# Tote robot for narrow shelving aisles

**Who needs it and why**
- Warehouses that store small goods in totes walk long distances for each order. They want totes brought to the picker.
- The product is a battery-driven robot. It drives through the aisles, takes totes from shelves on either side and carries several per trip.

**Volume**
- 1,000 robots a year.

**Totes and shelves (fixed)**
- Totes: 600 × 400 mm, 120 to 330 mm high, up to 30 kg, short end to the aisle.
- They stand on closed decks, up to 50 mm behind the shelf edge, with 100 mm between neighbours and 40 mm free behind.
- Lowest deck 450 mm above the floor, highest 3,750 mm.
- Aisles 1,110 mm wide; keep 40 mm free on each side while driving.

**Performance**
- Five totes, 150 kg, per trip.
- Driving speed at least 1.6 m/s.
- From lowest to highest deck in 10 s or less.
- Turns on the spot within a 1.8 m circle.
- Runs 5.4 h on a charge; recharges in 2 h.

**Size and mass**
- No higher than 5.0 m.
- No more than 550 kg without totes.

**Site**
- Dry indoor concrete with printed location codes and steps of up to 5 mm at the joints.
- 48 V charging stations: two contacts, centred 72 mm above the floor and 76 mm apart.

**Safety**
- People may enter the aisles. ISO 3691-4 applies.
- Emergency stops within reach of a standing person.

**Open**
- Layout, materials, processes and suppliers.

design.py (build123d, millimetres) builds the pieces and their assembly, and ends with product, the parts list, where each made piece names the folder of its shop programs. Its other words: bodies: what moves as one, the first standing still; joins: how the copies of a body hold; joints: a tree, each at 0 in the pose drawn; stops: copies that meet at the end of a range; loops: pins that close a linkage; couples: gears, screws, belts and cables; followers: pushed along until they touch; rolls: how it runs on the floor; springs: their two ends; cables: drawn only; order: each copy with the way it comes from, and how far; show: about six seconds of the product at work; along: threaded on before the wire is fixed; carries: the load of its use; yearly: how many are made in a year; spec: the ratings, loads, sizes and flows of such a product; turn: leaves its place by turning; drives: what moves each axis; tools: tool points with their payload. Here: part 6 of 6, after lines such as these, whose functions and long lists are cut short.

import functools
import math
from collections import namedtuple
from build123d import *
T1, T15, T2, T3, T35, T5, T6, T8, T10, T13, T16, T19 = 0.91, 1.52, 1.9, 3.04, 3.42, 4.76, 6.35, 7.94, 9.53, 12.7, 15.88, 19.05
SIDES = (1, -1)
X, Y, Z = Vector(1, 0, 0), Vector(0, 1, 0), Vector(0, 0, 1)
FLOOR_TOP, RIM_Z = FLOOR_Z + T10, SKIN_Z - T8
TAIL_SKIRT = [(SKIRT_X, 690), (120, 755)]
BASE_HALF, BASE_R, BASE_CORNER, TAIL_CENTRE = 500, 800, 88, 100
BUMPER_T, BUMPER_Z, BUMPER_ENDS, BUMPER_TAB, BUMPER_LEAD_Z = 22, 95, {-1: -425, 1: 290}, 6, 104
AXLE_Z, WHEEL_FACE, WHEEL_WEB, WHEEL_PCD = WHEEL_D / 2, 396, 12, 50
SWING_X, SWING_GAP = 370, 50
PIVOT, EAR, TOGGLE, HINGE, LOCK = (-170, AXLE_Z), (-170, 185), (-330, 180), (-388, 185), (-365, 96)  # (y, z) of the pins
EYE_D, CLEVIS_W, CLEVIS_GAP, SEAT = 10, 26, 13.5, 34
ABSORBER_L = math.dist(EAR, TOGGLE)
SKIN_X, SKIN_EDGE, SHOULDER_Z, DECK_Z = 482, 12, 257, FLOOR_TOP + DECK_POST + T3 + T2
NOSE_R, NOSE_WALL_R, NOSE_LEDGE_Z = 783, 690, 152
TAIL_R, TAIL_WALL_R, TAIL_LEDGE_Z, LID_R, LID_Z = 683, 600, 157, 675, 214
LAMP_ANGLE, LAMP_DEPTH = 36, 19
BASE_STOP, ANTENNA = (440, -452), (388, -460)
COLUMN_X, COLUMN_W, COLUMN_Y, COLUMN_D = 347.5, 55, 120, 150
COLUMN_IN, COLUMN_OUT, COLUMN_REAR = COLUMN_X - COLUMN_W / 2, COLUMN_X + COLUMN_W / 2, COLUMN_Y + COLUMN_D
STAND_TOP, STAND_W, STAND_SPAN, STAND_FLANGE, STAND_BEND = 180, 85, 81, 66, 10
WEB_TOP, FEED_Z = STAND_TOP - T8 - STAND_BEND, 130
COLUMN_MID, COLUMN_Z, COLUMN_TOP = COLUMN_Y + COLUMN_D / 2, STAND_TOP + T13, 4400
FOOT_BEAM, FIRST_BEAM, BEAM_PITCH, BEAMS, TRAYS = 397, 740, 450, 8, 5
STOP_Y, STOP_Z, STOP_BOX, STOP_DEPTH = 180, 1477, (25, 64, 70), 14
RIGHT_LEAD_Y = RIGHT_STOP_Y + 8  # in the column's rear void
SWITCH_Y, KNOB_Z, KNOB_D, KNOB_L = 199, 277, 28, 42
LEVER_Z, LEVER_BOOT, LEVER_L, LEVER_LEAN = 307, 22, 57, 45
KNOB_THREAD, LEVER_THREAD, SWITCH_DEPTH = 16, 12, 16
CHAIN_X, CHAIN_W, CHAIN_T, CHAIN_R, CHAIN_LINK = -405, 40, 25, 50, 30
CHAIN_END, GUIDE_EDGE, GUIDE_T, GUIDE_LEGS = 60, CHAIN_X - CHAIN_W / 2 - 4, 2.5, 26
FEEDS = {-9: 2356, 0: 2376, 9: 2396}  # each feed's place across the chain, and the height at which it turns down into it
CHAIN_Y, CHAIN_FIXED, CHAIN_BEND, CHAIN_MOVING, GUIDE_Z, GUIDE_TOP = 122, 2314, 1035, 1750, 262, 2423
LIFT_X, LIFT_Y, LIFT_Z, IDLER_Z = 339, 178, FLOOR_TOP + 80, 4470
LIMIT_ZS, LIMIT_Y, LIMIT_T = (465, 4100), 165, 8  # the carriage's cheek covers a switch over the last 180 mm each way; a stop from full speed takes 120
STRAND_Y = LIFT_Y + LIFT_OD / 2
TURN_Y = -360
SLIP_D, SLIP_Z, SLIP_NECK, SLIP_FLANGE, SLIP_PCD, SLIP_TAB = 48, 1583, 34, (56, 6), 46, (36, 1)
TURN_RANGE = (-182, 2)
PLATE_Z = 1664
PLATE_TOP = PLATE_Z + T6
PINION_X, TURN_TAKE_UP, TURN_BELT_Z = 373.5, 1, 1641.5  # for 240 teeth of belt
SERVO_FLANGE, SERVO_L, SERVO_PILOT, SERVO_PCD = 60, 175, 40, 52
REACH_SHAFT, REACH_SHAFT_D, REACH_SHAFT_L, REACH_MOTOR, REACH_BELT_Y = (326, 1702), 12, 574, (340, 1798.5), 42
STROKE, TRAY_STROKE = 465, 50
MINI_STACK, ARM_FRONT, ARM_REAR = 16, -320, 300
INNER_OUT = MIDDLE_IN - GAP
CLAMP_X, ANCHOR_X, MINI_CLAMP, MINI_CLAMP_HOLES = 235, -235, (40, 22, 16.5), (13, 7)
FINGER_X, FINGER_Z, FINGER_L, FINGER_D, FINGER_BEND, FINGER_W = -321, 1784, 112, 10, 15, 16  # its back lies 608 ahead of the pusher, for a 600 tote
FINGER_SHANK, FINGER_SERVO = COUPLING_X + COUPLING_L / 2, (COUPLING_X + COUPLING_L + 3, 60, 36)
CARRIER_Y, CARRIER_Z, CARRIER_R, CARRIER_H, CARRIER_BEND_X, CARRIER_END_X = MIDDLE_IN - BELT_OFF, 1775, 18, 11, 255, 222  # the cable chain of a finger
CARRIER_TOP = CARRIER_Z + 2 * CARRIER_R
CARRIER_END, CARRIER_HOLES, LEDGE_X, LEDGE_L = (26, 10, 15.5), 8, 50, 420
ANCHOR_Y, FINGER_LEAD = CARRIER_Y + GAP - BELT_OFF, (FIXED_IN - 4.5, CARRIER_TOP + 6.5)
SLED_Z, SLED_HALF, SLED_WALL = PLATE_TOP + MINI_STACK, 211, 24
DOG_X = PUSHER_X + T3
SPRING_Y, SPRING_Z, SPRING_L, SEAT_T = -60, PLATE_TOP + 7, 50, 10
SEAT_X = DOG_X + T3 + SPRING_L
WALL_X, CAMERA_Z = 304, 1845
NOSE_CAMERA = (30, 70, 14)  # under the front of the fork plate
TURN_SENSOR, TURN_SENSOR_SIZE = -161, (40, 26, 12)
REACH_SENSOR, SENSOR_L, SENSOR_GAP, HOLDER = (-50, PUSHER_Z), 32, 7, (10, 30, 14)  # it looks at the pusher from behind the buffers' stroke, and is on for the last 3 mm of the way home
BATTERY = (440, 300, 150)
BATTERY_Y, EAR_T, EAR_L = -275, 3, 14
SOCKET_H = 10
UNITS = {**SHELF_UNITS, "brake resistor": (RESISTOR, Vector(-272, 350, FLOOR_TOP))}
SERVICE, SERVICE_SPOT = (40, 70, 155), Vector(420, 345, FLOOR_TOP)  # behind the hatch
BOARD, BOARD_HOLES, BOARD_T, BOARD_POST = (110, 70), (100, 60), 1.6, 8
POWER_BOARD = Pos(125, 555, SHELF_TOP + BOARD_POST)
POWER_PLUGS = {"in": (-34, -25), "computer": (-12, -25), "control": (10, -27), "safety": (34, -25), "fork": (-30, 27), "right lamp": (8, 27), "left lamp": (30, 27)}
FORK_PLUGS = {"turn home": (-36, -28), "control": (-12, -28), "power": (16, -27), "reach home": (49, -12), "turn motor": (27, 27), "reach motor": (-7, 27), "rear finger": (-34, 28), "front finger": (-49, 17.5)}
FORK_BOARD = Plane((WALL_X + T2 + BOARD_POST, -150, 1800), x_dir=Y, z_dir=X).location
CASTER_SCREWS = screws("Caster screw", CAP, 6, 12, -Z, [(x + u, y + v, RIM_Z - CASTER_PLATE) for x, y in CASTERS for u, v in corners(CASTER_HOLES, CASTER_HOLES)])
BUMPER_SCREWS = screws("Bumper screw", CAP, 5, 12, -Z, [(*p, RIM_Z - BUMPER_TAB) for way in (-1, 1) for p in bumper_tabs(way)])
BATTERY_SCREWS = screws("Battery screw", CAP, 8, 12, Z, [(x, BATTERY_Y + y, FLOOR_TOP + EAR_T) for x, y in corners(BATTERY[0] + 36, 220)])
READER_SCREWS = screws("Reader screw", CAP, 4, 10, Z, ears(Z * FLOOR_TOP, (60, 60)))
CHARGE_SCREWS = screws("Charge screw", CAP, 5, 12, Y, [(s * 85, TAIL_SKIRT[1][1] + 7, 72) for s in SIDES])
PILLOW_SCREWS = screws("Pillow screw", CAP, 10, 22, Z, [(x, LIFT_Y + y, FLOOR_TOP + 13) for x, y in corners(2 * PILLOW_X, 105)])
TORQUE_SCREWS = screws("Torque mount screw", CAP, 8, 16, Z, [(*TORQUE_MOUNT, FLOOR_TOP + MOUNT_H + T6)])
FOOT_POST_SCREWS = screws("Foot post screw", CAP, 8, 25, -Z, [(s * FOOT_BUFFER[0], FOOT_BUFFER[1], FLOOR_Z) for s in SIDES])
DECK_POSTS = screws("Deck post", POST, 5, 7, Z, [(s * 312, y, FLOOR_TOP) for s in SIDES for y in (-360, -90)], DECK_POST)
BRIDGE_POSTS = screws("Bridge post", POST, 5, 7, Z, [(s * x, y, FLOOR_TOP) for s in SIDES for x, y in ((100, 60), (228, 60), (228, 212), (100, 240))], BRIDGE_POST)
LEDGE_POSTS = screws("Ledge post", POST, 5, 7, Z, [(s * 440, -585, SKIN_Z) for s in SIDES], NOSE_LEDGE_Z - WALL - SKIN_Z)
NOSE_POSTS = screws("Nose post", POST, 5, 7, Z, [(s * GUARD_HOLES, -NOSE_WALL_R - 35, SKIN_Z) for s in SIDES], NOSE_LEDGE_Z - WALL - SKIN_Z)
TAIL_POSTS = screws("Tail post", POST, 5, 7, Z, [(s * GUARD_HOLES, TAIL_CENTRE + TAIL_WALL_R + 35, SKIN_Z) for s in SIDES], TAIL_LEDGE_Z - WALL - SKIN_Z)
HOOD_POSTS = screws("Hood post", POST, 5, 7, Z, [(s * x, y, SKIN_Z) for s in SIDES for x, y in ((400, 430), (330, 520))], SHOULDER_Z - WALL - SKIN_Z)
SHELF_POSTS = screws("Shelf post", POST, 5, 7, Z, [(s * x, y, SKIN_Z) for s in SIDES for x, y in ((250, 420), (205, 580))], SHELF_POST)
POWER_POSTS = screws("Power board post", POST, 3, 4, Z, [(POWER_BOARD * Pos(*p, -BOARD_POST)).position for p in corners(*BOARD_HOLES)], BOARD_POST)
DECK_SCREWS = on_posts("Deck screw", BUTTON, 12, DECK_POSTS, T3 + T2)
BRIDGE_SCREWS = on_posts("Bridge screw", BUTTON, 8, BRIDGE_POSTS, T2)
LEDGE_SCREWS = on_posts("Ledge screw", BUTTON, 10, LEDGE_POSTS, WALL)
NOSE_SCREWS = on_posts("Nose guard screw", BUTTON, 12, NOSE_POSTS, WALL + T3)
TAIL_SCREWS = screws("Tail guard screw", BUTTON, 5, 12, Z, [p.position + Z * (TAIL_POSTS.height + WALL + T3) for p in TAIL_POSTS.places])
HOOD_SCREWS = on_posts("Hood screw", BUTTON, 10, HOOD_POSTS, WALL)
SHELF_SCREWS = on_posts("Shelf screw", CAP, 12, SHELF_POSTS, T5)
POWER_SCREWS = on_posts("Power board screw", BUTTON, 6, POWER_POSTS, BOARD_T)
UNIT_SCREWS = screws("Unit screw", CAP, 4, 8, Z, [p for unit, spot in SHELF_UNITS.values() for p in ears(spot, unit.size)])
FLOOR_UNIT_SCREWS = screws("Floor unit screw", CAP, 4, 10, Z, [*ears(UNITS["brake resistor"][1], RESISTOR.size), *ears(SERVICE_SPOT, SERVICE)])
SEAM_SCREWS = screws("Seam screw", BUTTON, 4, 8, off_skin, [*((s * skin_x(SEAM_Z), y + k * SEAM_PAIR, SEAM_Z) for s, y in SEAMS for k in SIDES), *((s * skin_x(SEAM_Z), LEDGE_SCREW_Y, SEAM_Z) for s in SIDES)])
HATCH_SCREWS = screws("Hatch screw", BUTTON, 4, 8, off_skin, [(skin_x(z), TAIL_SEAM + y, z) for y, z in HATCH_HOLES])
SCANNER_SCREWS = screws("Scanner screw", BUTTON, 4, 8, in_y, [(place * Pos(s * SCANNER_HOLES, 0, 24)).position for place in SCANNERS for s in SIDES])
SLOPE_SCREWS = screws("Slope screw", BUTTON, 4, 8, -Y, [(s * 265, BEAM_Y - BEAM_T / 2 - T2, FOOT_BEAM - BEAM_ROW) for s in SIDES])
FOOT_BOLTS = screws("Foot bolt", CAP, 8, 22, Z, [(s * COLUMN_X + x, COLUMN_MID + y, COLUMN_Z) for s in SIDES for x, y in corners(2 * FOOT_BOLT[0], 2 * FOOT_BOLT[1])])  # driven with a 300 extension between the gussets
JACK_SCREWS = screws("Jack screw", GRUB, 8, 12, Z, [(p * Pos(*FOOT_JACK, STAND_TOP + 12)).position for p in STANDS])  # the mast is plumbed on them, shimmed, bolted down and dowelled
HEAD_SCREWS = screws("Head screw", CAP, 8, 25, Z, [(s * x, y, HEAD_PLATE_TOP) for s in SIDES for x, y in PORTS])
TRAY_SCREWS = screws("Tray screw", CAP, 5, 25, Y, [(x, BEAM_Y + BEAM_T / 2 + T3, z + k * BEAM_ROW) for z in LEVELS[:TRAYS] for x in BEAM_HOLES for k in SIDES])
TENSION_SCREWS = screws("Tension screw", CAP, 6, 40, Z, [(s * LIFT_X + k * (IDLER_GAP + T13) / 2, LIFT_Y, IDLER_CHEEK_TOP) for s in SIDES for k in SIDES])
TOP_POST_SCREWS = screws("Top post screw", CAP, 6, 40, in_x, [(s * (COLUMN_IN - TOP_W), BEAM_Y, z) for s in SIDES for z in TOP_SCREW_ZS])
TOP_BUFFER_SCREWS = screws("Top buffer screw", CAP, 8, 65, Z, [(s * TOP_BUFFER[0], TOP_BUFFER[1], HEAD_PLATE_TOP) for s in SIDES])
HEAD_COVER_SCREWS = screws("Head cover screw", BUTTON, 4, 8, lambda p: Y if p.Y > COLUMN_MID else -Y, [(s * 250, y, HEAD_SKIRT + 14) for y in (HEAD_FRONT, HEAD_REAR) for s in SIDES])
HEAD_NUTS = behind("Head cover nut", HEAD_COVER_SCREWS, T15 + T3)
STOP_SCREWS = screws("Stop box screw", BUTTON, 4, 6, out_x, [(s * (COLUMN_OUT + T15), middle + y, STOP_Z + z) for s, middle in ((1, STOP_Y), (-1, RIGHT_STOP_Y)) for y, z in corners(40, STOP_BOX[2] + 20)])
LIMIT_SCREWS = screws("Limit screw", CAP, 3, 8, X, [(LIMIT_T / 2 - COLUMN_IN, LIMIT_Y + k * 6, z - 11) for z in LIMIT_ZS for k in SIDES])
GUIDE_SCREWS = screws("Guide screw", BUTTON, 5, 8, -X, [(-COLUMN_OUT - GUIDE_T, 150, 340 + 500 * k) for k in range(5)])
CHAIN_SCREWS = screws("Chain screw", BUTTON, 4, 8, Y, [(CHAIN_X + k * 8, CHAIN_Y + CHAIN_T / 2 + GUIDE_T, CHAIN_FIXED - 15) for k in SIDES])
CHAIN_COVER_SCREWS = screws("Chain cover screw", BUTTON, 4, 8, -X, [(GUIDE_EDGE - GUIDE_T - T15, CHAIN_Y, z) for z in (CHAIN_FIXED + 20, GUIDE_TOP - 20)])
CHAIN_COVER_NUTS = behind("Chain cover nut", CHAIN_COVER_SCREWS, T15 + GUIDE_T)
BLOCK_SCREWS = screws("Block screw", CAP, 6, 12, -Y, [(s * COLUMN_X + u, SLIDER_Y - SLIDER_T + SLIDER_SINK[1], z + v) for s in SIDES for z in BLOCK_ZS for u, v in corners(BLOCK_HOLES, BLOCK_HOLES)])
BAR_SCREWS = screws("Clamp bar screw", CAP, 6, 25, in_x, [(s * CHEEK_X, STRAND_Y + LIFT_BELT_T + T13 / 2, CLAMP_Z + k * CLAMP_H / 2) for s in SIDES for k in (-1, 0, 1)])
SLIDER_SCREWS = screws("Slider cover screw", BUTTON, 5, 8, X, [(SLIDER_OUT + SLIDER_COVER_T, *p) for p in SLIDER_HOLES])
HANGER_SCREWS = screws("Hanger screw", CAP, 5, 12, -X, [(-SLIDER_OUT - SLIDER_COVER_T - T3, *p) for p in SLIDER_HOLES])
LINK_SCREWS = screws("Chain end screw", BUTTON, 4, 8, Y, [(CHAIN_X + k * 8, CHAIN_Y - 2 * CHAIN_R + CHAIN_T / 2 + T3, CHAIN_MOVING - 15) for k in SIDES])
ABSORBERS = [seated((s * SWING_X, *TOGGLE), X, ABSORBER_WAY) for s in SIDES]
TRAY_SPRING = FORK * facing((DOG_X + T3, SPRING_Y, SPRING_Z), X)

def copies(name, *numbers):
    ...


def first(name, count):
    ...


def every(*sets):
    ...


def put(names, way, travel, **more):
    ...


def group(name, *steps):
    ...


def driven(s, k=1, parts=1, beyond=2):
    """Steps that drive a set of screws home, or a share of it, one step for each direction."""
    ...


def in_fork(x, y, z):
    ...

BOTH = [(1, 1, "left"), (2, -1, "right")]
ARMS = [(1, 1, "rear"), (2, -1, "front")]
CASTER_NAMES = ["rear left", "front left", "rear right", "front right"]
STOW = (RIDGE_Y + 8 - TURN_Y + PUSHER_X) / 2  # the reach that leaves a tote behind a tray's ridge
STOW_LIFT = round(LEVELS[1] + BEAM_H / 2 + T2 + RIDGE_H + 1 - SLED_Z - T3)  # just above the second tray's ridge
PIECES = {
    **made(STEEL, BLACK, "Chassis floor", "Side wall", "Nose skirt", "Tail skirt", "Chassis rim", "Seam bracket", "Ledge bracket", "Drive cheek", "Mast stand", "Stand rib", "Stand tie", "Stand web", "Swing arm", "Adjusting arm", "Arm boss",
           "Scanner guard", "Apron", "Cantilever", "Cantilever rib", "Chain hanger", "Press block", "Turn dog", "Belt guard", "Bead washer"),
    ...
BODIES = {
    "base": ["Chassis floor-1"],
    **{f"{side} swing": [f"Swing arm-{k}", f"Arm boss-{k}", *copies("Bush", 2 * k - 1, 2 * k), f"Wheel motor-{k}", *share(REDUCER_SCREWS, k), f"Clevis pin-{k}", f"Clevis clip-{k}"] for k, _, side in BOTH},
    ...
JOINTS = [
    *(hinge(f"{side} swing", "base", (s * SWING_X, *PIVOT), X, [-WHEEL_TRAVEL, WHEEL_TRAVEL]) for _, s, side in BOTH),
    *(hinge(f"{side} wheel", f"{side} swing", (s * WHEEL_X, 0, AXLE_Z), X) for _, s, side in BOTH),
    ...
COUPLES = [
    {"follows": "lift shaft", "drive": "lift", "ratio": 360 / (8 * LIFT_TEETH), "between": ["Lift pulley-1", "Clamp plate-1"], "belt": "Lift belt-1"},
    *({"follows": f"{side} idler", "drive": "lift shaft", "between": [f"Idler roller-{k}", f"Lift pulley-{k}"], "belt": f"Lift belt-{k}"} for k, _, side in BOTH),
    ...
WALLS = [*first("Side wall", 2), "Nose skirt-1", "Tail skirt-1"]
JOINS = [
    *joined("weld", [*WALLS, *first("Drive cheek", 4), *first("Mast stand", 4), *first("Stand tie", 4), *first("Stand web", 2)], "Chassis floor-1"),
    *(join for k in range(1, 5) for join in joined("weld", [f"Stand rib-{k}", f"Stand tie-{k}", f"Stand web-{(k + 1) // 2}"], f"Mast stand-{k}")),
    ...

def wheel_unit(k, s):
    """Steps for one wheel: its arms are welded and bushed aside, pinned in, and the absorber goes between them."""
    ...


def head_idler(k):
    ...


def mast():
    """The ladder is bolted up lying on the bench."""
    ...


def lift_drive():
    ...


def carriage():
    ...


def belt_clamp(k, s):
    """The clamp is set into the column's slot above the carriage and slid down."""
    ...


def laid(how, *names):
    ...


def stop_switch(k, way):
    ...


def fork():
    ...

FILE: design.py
def scanner_unit(k, way, fixing):
    return [group(f"scanner unit {k}", f"Scanner guard-{k}", put(f"Scanner-{k}", way, 75), *driven(SCANNER_SCREWS, k, 2)), put(f"@scanner unit {k}", way, 100), *driven(fixing)]


def tray_unit(k):
    studs, posts, nuts = (copies(name, 2 * k - 1, 2 * k) for name in ("Corner stud", "Tray corner", "Corner nut"))
    return [group(f"tray unit {k}", f"Tray-{k}", put(f"Tray bracket-{k}", -Z, 20), put(studs, Z, 15), put(posts, -Z, 40), put(nuts, -Z, 10)), {"put": [f"@tray unit {k}"], "path": [Y * 30, Z * 10, Y * 170]}, *driven(TRAY_SCREWS, k, TRAYS)]


ORDER = [
    {"put": ["Chassis floor-1"]},
    *(step for k in range(1, 5) for step in (group(f"stand {k}", f"Mast stand-{k}", put(f"Stand rib-{k}", X, 50)), put(f"@stand {k}", Z, 50))),
    put([*first("Drive cheek", 4), *first("Stand web", 2)], Z, 140), put(first("Stand tie", 4), Z, 140), *(put(name, Z, 80) for name in WALLS), put("Chassis rim-1", Z, 120),
    put([*first("Seam bracket", 4), *first("Ledge bracket", 2)], Z, 30),
    put("Cable bush-1", -Y, 50), put("Cable bush-2", Y, 50), put("Nose bumper-1", -Z, 130), put("Tail bumper-1", -Z, 130), *driven(BUMPER_SCREWS),
    *(put([f"Caster plate-{k}", f"Caster fork-{k}", f"Caster wheel-{k}"], -Z, 120) for k in range(1, 5)), *driven(CASTER_SCREWS),
    *(step for k, s, _ in BOTH for step in wheel_unit(k, s)),
    put(["Battery-1", "Code reader-1"], Z, 200), *driven(BATTERY_SCREWS), *driven(READER_SCREWS), put("Charge block-1", Y, 60), *driven(CHARGE_SCREWS),
    put(["Brake resistor-1", "Service panel-1"], Z, 200), *driven(FLOOR_UNIT_SCREWS), put("Torque mount-1", Z, 30),
    lift_drive(), put("@lift drive", Z, 200), *driven(PILLOW_SCREWS), *driven(TORQUE_SCREWS), put(first("Foot post", 2), Z, 180), *driven(FOOT_POST_SCREWS), put(first("Buffer", 2), Z, 20),
    put(every(SHELF_POSTS, DECK_POSTS, BRIDGE_POSTS, LEDGE_POSTS, NOSE_POSTS, TAIL_POSTS, HOOD_POSTS), Z, 200), put(first("Cable bridge", 2), Z, 100), *driven(BRIDGE_SCREWS),
    group("shelf", "Shelf-1", put([*first("Servo driver", 3), "Fuse block-1", "Converter-1", "Computer-1", "Safety controller-1", *first("Contactor", 3), "Main fuse-1", "Precharge resistor-1"], Z, 160), *driven(UNIT_SCREWS),
          *driven(POWER_POSTS), put("Power board-1", Z, 30), *driven(POWER_SCREWS)), put("@shelf", Z, 60), *driven(SHELF_SCREWS),
    mast(), put("@mast", Z, 200), *driven(JACK_SCREWS, beyond=340), *driven(FOOT_BOLTS, beyond=330), put(first("Foot dowel", 4), Z, 350),
    group("head", "Head channel-1", *driven(HEAD_NUTS), put("Head plate-1", Z, 30), put(first("Idler cheek", 4), Z, 20)), put("@head", Z, 40), *driven(HEAD_SCREWS),
    put(first("Top post", 2), -Z, 100), *driven(TOP_POST_SCREWS), put(first("Top buffer", 2), -Z, 70), *driven(TOP_BUFFER_SCREWS), *head_idler(1), *head_idler(2), *driven(TENSION_SCREWS),
    put(first("Limit switch", 2), X, 20), *driven(LIMIT_SCREWS, beyond=30), put(["Power lever-1", "Cable bush-3"], X, 20), put("Reset knob-1", X, 20), group("stop box", "Stop box-1", *stop_switch(2, X)), put("@stop box", X, 20),
    group("right stop box", "Stop box-2", *stop_switch(3, -X)), put("@right stop box", -X, 20), *driven(STOP_SCREWS),
    carriage(), put("@carriage", -Y, 300), *driven(BLOCK_SCREWS), *(step for k, s, _ in BOTH for step in belt_clamp(k, s)), *driven(BAR_SCREWS), *laid("threaded", *first("Lift belt", 2)),
    *(put(f"Slider cover-{k}", s * X, 80) for k, s, _ in BOTH), *driven(SLIDER_SCREWS), put("Chain hanger-1", -X, 60), *driven(HANGER_SCREWS), group("guide", "Chain guide-1", *driven(CHAIN_COVER_NUTS)), put("@guide", -X, 30), *driven(GUIDE_SCREWS),

    put(["Cable chain-1", "Chain end-1"], -Y, 60), *driven(CHAIN_SCREWS), *driven(LINK_SCREWS), put("Chain cover-1", -X, 60), *driven(CHAIN_COVER_SCREWS),
    *fork(),
    group("head cover", "Head cover-1", put("Head front-1", -Y, 20)), put("@head cover", Z, 160), *driven(HEAD_COVER_SCREWS),
    group("nose", "Nose shell-1", *({"put": [f"{side.capitalize()} lamp-1"], "path": [Y.rotate(Axis.Z, s * LAMP_ANGLE) * 8, Z * -130]} for _, s, side in BOTH),
          put(first("Antenna", 2), Z, 10), *stop_switch(1, Z)), put("@nose", Z, 160), *driven(LEDGE_SCREWS), *scanner_unit(1, -Y, NOSE_SCREWS),
    put("Tail shell-1", Z, 260), *scanner_unit(2, Y, TAIL_SCREWS), put("Hatch-1", X, 20), *driven(HATCH_SCREWS), put("Rear hood-1", Z, 320), *driven(HOOD_SCREWS),
    put("Left cover-1", X, 220), put("Right cover-1", -X, 220), *driven(SEAM_SCREWS), put("Sloped cover-1", Z, 220), *driven(SLOPE_SCREWS), put("Deck-1", Z, 60), *driven(DECK_SCREWS),
    *(step for k in range(1, TRAYS + 1) for step in tray_unit(k)),
]


def lead(d, *runs, finish="black rubber", radius=None):
    """A cable along straight runs, each (body, spot, spot, ...), with bends of three diameters."""
    stations = [(body, in_fork(*p) if body in ("fork", "middle arms", "inner arms") else Vector(p)) for body, *spots in runs for p in spots]
    ways = [(b - a).normalized() for (_, a), (_, b) in zip(stations, stations[1:])]
    through = [[*stations[0], ways[0]]]
    for (body, corner), before, after in zip(stations[1:], ways, ways[1:]):
        run = (radius or 3 * d) * math.tan(math.radians(before.get_angle(after)) / 2)
        through += [[body, corner - before * run, before], [body, corner + after * run, after]]
    through.append([*stations[-1], ways[-1]])
    return {"d": d, "finish": finish, "through": [t for t, last in zip(through, [None, *through]) if not last or (t[1] - last[1]).length > 0.01]}


def socket(unit, name):
    (size, sockets), spot = UNITS[unit]
    return tuple(spot + Vector(*sockets[name][:2], size[2] + SOCKET_H))


def board_plug(name):
    return tuple((POWER_BOARD * Pos(*POWER_PLUGS[name], BOARD_T + 12)).position)


def fork_plug(name, out=0):
    """Where a lead meets the fork board's edge beside this plug, or a spot further out."""
    u, v = FORK_PLUGS[name]
    u, v = (math.copysign(BOARD[0] / 2 + out, u), v) if abs(u) > BOARD[0] / 2 - 10 else (u, math.copysign(BOARD[1] / 2 + out, v))
    return tuple((FORK_BOARD * Pos(u, v, 9)).position)


def jumper(d, a, b, z, **more):
    return lead(d, ("base", a, (*a[:2], z), (*b[:2], z), b), **more)


def forward(plug, z, low, lane=None, y=300):
    """Up from a plug under the hood, over to its lane in front of the shelf, and down."""
    lane = plug[0] if lane is None else lane
    return "base", plug, (*plug[:2], z), (lane, y, z), (lane, y, low)


def fork_feed(d, plug, z, shift):
    """From the shelf up behind the chain guide, through the chain, and under the cantilever to the slip ring."""
    x, near, y, low = CHAIN_X - shift, CHAIN_Y - 2 * CHAIN_R, COLUMN_MID + 42 + shift, SLIP_Z + 14 + shift
    end = in_fork(0, 0, low) + Vector(shift - 330, near - TURN_Y).normalized() * SLIP_D / 2
    return lead(d, (*forward(plug, z, FEED_Z, -180 - 1.5 * shift), (-250 - shift / 2, y, FEED_Z), (x, y, FEED_Z), (x, 160, FEED_Z), (x, 160, 300), (x, 180, 600), (x, 180, FEEDS[shift]), (x, CHAIN_Y, FEEDS[shift]),
                    (x, CHAIN_Y, CHAIN_BEND - CHAIN_R), (x, near, CHAIN_BEND - CHAIN_R)),
                ("carriage", (x, near, 1790 + shift), (shift - 330, near, 1790 + shift), (shift - 330, near, low), end))


def from_rotor(y):
    """From the slip ring's neck, under the fork tray, and through the foot of the wall."""
    return "fork", (math.sqrt((SLIP_NECK / 2) ** 2 - y**2), y, UNDER_SLED), (RISER_X, y, UNDER_SLED)


def up_column(lane, behind_belt, x, y, z):
    """Under the sole plate round the lift belt, and up the outer wall of the column's front void to just under z."""
    return (lane, behind_belt, UNDER_SOLE), (x, behind_belt, UNDER_SOLE), (x, y, UNDER_SOLE), (x, y, z - 6)


def to_column(name, behind_belt, x, y, z):
    plug = socket("safety", name)
    return *forward(plug, 310, UNDER_SOLE), *up_column(plug[0], behind_belt, x, y, z)


def fork_jumper(d, name, rise, end):
    top = fork_plug(name, rise)
    return lead(d, ("fork", fork_plug(name), top, (*end[:2], top[2]), end))


def carrier_bend(s):
    return "middle arms", *((CARRIER_BEND_X + CARRIER_R, s * CARRIER_Y, z) for z in (CARRIER_Z, CARRIER_TOP))


def finger_lead(s, *to_board):
    """Clipped along the inner arm, through the cable chain and the anchor block, and tied along the fixed arm."""
    (y, z), arm, turn = FINGER_LEAD, s * (INNER_OUT + 2.5), ANCHOR_X - 32
    return lead(4, ("inner arms", (FINGER_X + sum(FINGER_SERVO[:2]), arm, FINGER_Z + 6), (CARRIER_END_X - 60, arm, FINGER_Z + 6), (CARRIER_END_X - 25, s * CARRIER_Y, CARRIER_Z)), carrier_bend(s),
                ("fork", (turn, s * CARRIER_Y, CARRIER_TOP), (turn, s * y, z), (to_board[0][0], s * y, z), *to_board))


UNDER_SOLE, UNDER_SLED, RISER_X, BATTERY_FACE, TRUNK_Z = STAND_TOP - 4.5, PLATE_TOP + 9, WALL_X + 9, BATTERY_Y + BATTERY[1] / 2 + 20, 183
CORE, PLUS = 10, "red rubber"  # a single core of 25 mm2, for 130 A
BASE_DRIVES = ("lift", "left", "right")

# Rails. 48 V, 42 Ah battery, switched by the power lever. The trunk is single cores of 25 mm2, plus and minus apart, behind the 100 A main fuse: to the fuse block's
#   permanent bar, from there through two contactors in series to its switched bar (77 A rated, 200 A for a second), and through the charge contactor to the
#   charging contacts (60 A), which are dead until the computer, docked, closes it. Every thinner lead is fused in the block, where it starts:
#   permanent bar: converter 10 A (2 x 1.5 mm2), charging socket behind the hatch 20 A (2 x 2.5 mm2), which also wakes a flat battery;
#   switched bar: three drivers 40 A each (2 x 6 mm2; 20, 20 and 27 A rated, three times that at the peak), fork 10 A (2 x 2.5 mm2; turn or reach, 5 A rated, 9 A peak).
#   The first contactor closes alone and charges the drivers through the resistor across the second. The lift driver feeds the brake resistor.
#   24 V, 12.5 A from the converter: the power board fuses it for computer, safety controller, fork, lamps and buzzer; the computer switches the last two.
# Wheel and lift motors: one hybrid cable each (phases 4 mm2, brake, encoder) from their drivers, which switch the brakes.
# Three feeds run through the cable chain and the slip ring: 48 V; 24 V, CAN and the two safe lines; two powered Ethernet links for the cameras.
#   The fork board gives turn and reach motor (driver, encoder and brake output built in) 48 V, CAN and both safe lines, and the two home sensors 24 V.
#   The finger servos draw their 24 V from a safe line, and report their angle. Above 2.7 m the reach driver is limited to its rated force.
# The three stop buttons, both bumpers, both scanners, the reset knob and the brake release go to the safety controller. It opens both contactors, whose mirror contacts it
#   reads, the three drivers' torque-off inputs, and the safe lines: torque off for turn and reach, no supply for the fingers. While a limit switch is covered it lets the lift only creep.
# Battery data (charge, temperatures), code reader, antennas, CAN and cameras go to the computer.
# Apart from the trunk, all leads have both poles in one sheath and end in keyed plugs
CABLES = [
    lead(CORE, ("base", (-114, BATTERY_FACE, TRUNK_Z), (-114, 90, TRUNK_Z), (-245, 150, TRUNK_Z), (-245, 280, TRUNK_Z), (-245, 350, 300), (-245, socket("main fuse", "rear")[1], 300),
                (*socket("main fuse", "rear")[:2], 300), socket("main fuse", "rear")), finish=PLUS),
    lead(CORE, (*forward(socket("fuse block", "battery minus"), 262, TRUNK_Z, y=286), (-66, 200, TRUNK_Z), (-98, 120, TRUNK_Z), (-98, BATTERY_FACE, TRUNK_Z))),
    *(jumper(CORE, socket("fuse block", bar), socket(unit, "front"), 312, finish=PLUS) for bar, unit in (("in", "main fuse"), ("out", "first contactor"), ("switched", "second contactor"), ("charge", "charge contactor"))),
    jumper(CORE, socket("first contactor", "rear"), socket("second contactor", "rear"), 292, finish=PLUS), jumper(4, socket("second contactor", "across"), socket("precharge", "lead"), 272),
    *(lead(CORE, (*forward(plug, z, 72, lane, 503), (x, 700, 72), (x, TAIL_SKIRT[1][1], 72)), finish=finish)
      for plug, z, lane, x, finish in ((socket("charge contactor", "rear"), 292, 55, 6, PLUS), (socket("fuse block", "charge minus"), 262, 14, -6, "black rubber"))),
    *(jumper(13, socket("fuse block", name), socket(f"{name} driver", "power"), 338 + 15 * k) for k, name in enumerate(BASE_DRIVES)),
    *(jumper(4, socket("safety", name), socket(f"{name} driver", "torque off"), 323 + 6 * k) for k, name in enumerate(BASE_DRIVES)),
    jumper(5, socket("computer", "drives"), socket("lift driver", "bus in"), 326), *(jumper(5, socket(f"{a} driver", "bus out"), socket(f"{b} driver", "bus in"), 316) for a, b in zip(BASE_DRIVES, BASE_DRIVES[1:])),
    lead(7, ("base", socket("lift driver", "resistor"), *((x, y, 322) for x, y in (socket("lift driver", "resistor")[:2], (-272, 460), socket("brake resistor", "lead")[:2])), socket("brake resistor", "lead"))),
    jumper(7, socket("fuse block", "converter"), socket("converter", "in"), 262), jumper(7, socket("converter", "out"), board_plug("in"), 262),
    jumper(5, board_plug("computer"), socket("computer", "supply"), 326), jumper(5, board_plug("control"), socket("computer", "control"), 326), jumper(6, board_plug("safety"), socket("safety", "supply"), 310),
    jumper(4, socket("safety", "first"), socket("first contactor", "coil"), 346), jumper(4, socket("safety", "second"), socket("second contactor", "coil"), 338),
    jumper(4, socket("computer", "charge"), socket("charge contactor", "coil"), 326), jumper(5, socket("safety", "computer"), socket("computer", "safety"), 326),
    lead(9, (*forward(socket("fuse block", "service"), 262, 85, 70), (130, 320, 85), (SERVICE_SPOT.X - SERVICE[0] / 2, 330, 85))),
    lead(3, (*forward(socket("safety", "service"), 310, 70), (300, 360, 70), (SERVICE_SPOT.X - SERVICE[0] / 2, 360, 70))),
    *(lead(13, forward(socket(f"{side} driver", "motor"), 340, 195, y=286), (f"{side} swing", (s * 147, 0, 195), (s * 147, 0, AXLE_Z + 54))) for _, s, side in BOTH),
    lead(13, (*forward(socket("lift driver", "motor"), 340, LIFT_Z, y=286), (-105, 430, LIFT_Z), (-54, 430, LIFT_Z))),
    lead(5, (*forward(socket("computer", "reader"), 326, 184), (0, -18, 184), (0, -18, FLOOR_TOP + 70))),
    lead(3, (*forward(socket("computer", "battery"), 326, 179), (-72, -60, 179), (-72, BATTERY_FACE, 179))),
    lead(6, (*forward(socket("safety", "nose scanner"), 310, 203), (170, -440, 203), (0, -560, NOSE_LEDGE_Z + 24), (0, -NOSE_WALL_R - T3, NOSE_LEDGE_Z + 24))),
    lead(6, (*forward(socket("safety", "tail scanner"), 310, 200, 200, 625), (0, 640, TAIL_LEDGE_Z + 24), (0, TAIL_CENTRE + TAIL_WALL_R + T3, TAIL_LEDGE_Z + 24))),
    lead(4, (*forward(socket("safety", "base stop"), 310, 200), (236, 200, 200), (236, -445, 200), (*BASE_STOP, 190), (*BASE_STOP, SHOULDER_Z - STOP_DEPTH))),
    lead(4, (*forward(socket("safety", "nose bumper"), 310, 192), (244, 200, 192), (244, -410, 192), (244, -410, BUMPER_LEAD_Z), (244, -480, BUMPER_LEAD_Z), (0, -660, BUMPER_LEAD_Z), (0, BUMPER_T - BASE_R, BUMPER_LEAD_Z))),
    lead(4, (*forward(socket("safety", "tail bumper"), 310, BUMPER_LEAD_Z), (212, 600, BUMPER_LEAD_Z), (0, 680, BUMPER_LEAD_Z), (0, BASE_R - BUMPER_T, BUMPER_LEAD_Z))),
    lead(4, (*to_column("mast stop", 238, 365, STOP_Y, 400), (356, STOP_Y - 8, STOP_Z), (COLUMN_OUT + STOP_BOX[0] - STOP_DEPTH, STOP_Y - 8, STOP_Z))),
    lead(4, (*forward(socket("safety", "right stop"), 317, UNDER_SOLE - 1, 180, 292), (180, 232, UNDER_SOLE - 1), (-300, 232, UNDER_SOLE - 1), (-COLUMN_X, RIGHT_LEAD_Y, UNDER_SOLE - 1),
             (-COLUMN_X, RIGHT_LEAD_Y, STOP_Z), (STOP_DEPTH - COLUMN_OUT - STOP_BOX[0], RIGHT_LEAD_Y, STOP_Z))),
    lead(3, (*to_column("reset", 245, 363, STRAND_Y, 220), (363, SWITCH_Y, 240), (363, SWITCH_Y, KNOB_Z - KNOB_THREAD / 2))),
    lead(3, ("base", (-82, BATTERY_FACE, TRUNK_Z), (-82, -80, TRUNK_Z), (-60, -60, 190), (200, -40, 185), *up_column(186, 231, 357, STRAND_Y, 256),
             (363, STRAND_Y, 270), (363, STRAND_Y, LEVER_Z), (363, SWITCH_Y + LEVER_THREAD / 2 - 2, LEVER_Z))),
    *(lead(3, (*to_column(name, y, x, LIMIT_Y + 13, z + 9), (-COLUMN_IN, LIMIT_Y, z + 3))) for name, y, x, z in zip(("high limit", "low limit"), (251, 247), (-367, -362), LIMIT_ZS[::-1])),
    *(lead(3, (*forward(socket("computer", f"{side} antenna"), 326, 213), (s * 200, -200, 213), (s * 200, ANTENNA[1], 213), (s * ANTENNA[0], ANTENNA[1], 213), (s * ANTENNA[0], ANTENNA[1], SHOULDER_Z))) for _, s, side in BOTH),
    *(lead(4, (*forward(board_plug(f"{side} lamp"), 356, 208.5, 155 + 3 * s), (s * 190, -200, 208.5), (s * 190, -435, 208.5), (s * 345, -442, 206), (s * 413, -529, 202))) for _, s, side in BOTH),
    fork_feed(7, socket("computer", "fork"), 378, -9), fork_feed(9, socket("fuse block", "fork"), 389, 0), fork_feed(7, board_plug("fork"), 400, 9),
    *(lead(d, (*from_rotor(y), (RISER_X, y, fork_plug(name, drop)[2]), fork_plug(name, drop), fork_plug(name))) for d, y, name, drop in ((9, 0, "power", 31), (7, -9, "control", 43))),
    lead(5, (*from_rotor(8), (RISER_X, 8, CAMERA_Z - 20))),
    lead(5, ("fork", (-SLIP_NECK / 2, 0, UNDER_SLED), (-100, 0, UNDER_SLED), (-200, 18, UNDER_SLED), (-240, 18, PLATE_Z - NOSE_CAMERA[2] / 2), (ARM_FRONT + NOSE_CAMERA[0], 18, PLATE_Z - NOSE_CAMERA[2] / 2))),
    fork_jumper(8, "turn motor", 45, (PINION_X, 0, PLATE_TOP + SERVO_L)), fork_jumper(8, "reach motor", 58, (REACH_MOTOR[0], 190, REACH_MOTOR[1] + SERVO_FLANGE / 2)),
    lead(3, ("fork", (TURN_SENSOR, 0, PLATE_Z - 6), (TURN_SENSOR - 16, 0, PLATE_Z - 6), *((x, y, PLATE_TOP + 6) for x, y in ((TURN_SENSOR - 16, 0), (-50, -70), (150, -70), (260, -24), (RISER_X, -24))),
             (RISER_X, -24, fork_plug("turn home", 52)[2]), fork_plug("turn home", 52), fork_plug("turn home"))),
    lead(3, ("fork", (DOG_X + SENSOR_GAP + SENSOR_L, *REACH_SENSOR), (350, *REACH_SENSOR), (350, *fork_plug("reach home", 25)[1:]), fork_plug("reach home", 18), fork_plug("reach home"))),
    finger_lead(1, (fork_plug("rear finger")[0], FINGER_LEAD[0], fork_plug("rear finger", 70)[2]), fork_plug("rear finger", 70), fork_plug("rear finger")), finger_lead(-1, fork_plug("front finger")),
    *(lead(10, ("inner arms", (CARRIER_END_X + CARRIER_END[0] / 2, s * CARRIER_Y, CARRIER_Z)), carrier_bend(s), ("fork", (ANCHOR_X + CARRIER_END[0] / 2, s * CARRIER_Y, CARRIER_TOP)), finish="black plastic", radius=CARRIER_R) for s in SIDES),
    *(lead(CHAIN_T, ("base", *((x, y, z) for y, z in ((CHAIN_Y, CHAIN_BEND), (CHAIN_Y, CHAIN_BEND - CHAIN_R), (CHAIN_Y - 2 * CHAIN_R, CHAIN_BEND - CHAIN_R)))),
           ("carriage", (x, CHAIN_Y - 2 * CHAIN_R, CHAIN_MOVING - CHAIN_END)), finish="black plastic", radius=CHAIN_R) for s in SIDES for x in [CHAIN_X + s * (CHAIN_W - CHAIN_T) / 2]),
]

product = {
    "name": "G case-handling tote robot",
    "yearly": 1000,
    "pieces": PIECES,
    "bodies": BODIES,
    "joins": JOINS,
    "joints": JOINTS,
    "couples": COUPLES,
    "loops": [{"between": [f"{side} absorber rod", f"{side} swing"], "at": [s * SWING_X, *EAR], "axis": X} for _, s, side in BOTH],
    "followers": [{"joint": "tray slide", "between": ["Fork tray-1", "Pusher-1"], "toward": 1}],
    "stops": [{"joint": "tray slide", "at": TRAY_STROKE, "between": ["Rod buffer-1", "Spring seat-1"]}, {"joint": "tray slide", "at": 0, "between": ["Fork tray-1", "Tray buffer-1"]},
              *({"joint": "reach", "at": end, "between": [f"Reach buffer-{k}", "Anchor block-1"]} for k, end in ((1, 0), (2, STROKE))),
              *({"joint": "turn", "at": end, "between": [f"Turn buffer-{k}", "Press block-1"]} for k, end in zip((2, 1), TURN_RANGE))],
    "springs": [*({"copy": f"Wheel spring-{k}", "from": [f"{side} absorber", (ABSORBERS[k - 1] * Pos(Z=SEAT)).position], "to": [f"{side} absorber rod", (ABSORBERS[k - 1] * Pos(Z=ABSORBER_L - SEAT)).position]} for k, _, side in BOTH),
                {"copy": "Tray spring-1", "from": ["fork", in_fork(SEAT_X, SPRING_Y, SPRING_Z)], "to": ["fork tray", TRAY_SPRING.position]}],
    "cables": CABLES,
    "rolls": {"along": -Y, "wheels": [*([f"{side} wheel", f"Drive wheel-{k}"] for k, _, side in BOTH), *([f"{name} caster", f"Caster wheel-{k}"] for k, name in enumerate(CASTER_NAMES, 1))]},
    "drives": [
        *({"joint": f"{side} wheel", "by": [f"Wheel motor-{k}", f"Wheel flange-{k}"], "rated": 34, "peak": 100, "speed": 1031, "brake": True} for k, _, side in BOTH),
        {"joint": "lift", "by": ["Lift motor-1", "Lift quill-1"], "rated": 1600, "peak": 4000, "speed": 500, "brake": True},
        {"joint": "turn", "by": ["Fork motor-1", "Fork motor shaft-1"], "rated": 50, "peak": 90, "speed": 90, "brake": True},  # what the belt bears on the pinion
        {"joint": "reach", "by": ["Fork motor-2", "Fork motor shaft-2"], "rated": 510, "peak": 850, "speed": 330, "brake": True},
        *({"joint": f"{side} finger", "by": [f"Finger servo-{k}", f"Servo shaft-{k}"], "rated": 1.5, "peak": 2.5, "speed": 250} for k, _, side in ARMS),
    ],
    "tools": [{"on": "Fork tray-1", "at": in_fork(0, 0, SLED_Z + T3), "payload_kg": 30}],
    "carries": [{"on": [tray], "newtons": 295} for tray in (*first("Tray", TRAYS), "Fork tray-1")],
    "order": ORDER,
    "show": [{"move": {"roll": 600, "lift": 900}, "seconds": 1.5}, {"move": {"reach": STROKE}, "seconds": 1}, {"move": {"rear finger": 90, "front finger": 90}, "seconds": 0.4}, {"move": {"reach": 0}, "seconds": 1},
             {"move": {"turn": -90, "lift": STOW_LIFT}, "seconds": 1.6}, {"move": {"reach": STOW}, "seconds": 1}, {"move": {"rear finger": 0, "front finger": 0}, "seconds": 0.4}, {"move": {"reach": 0}, "seconds": 1}],
    "spec": {"size": [1000, 1600, 4520], "grams": 440000, "volts": 48, "run_hours": 5.4},
}
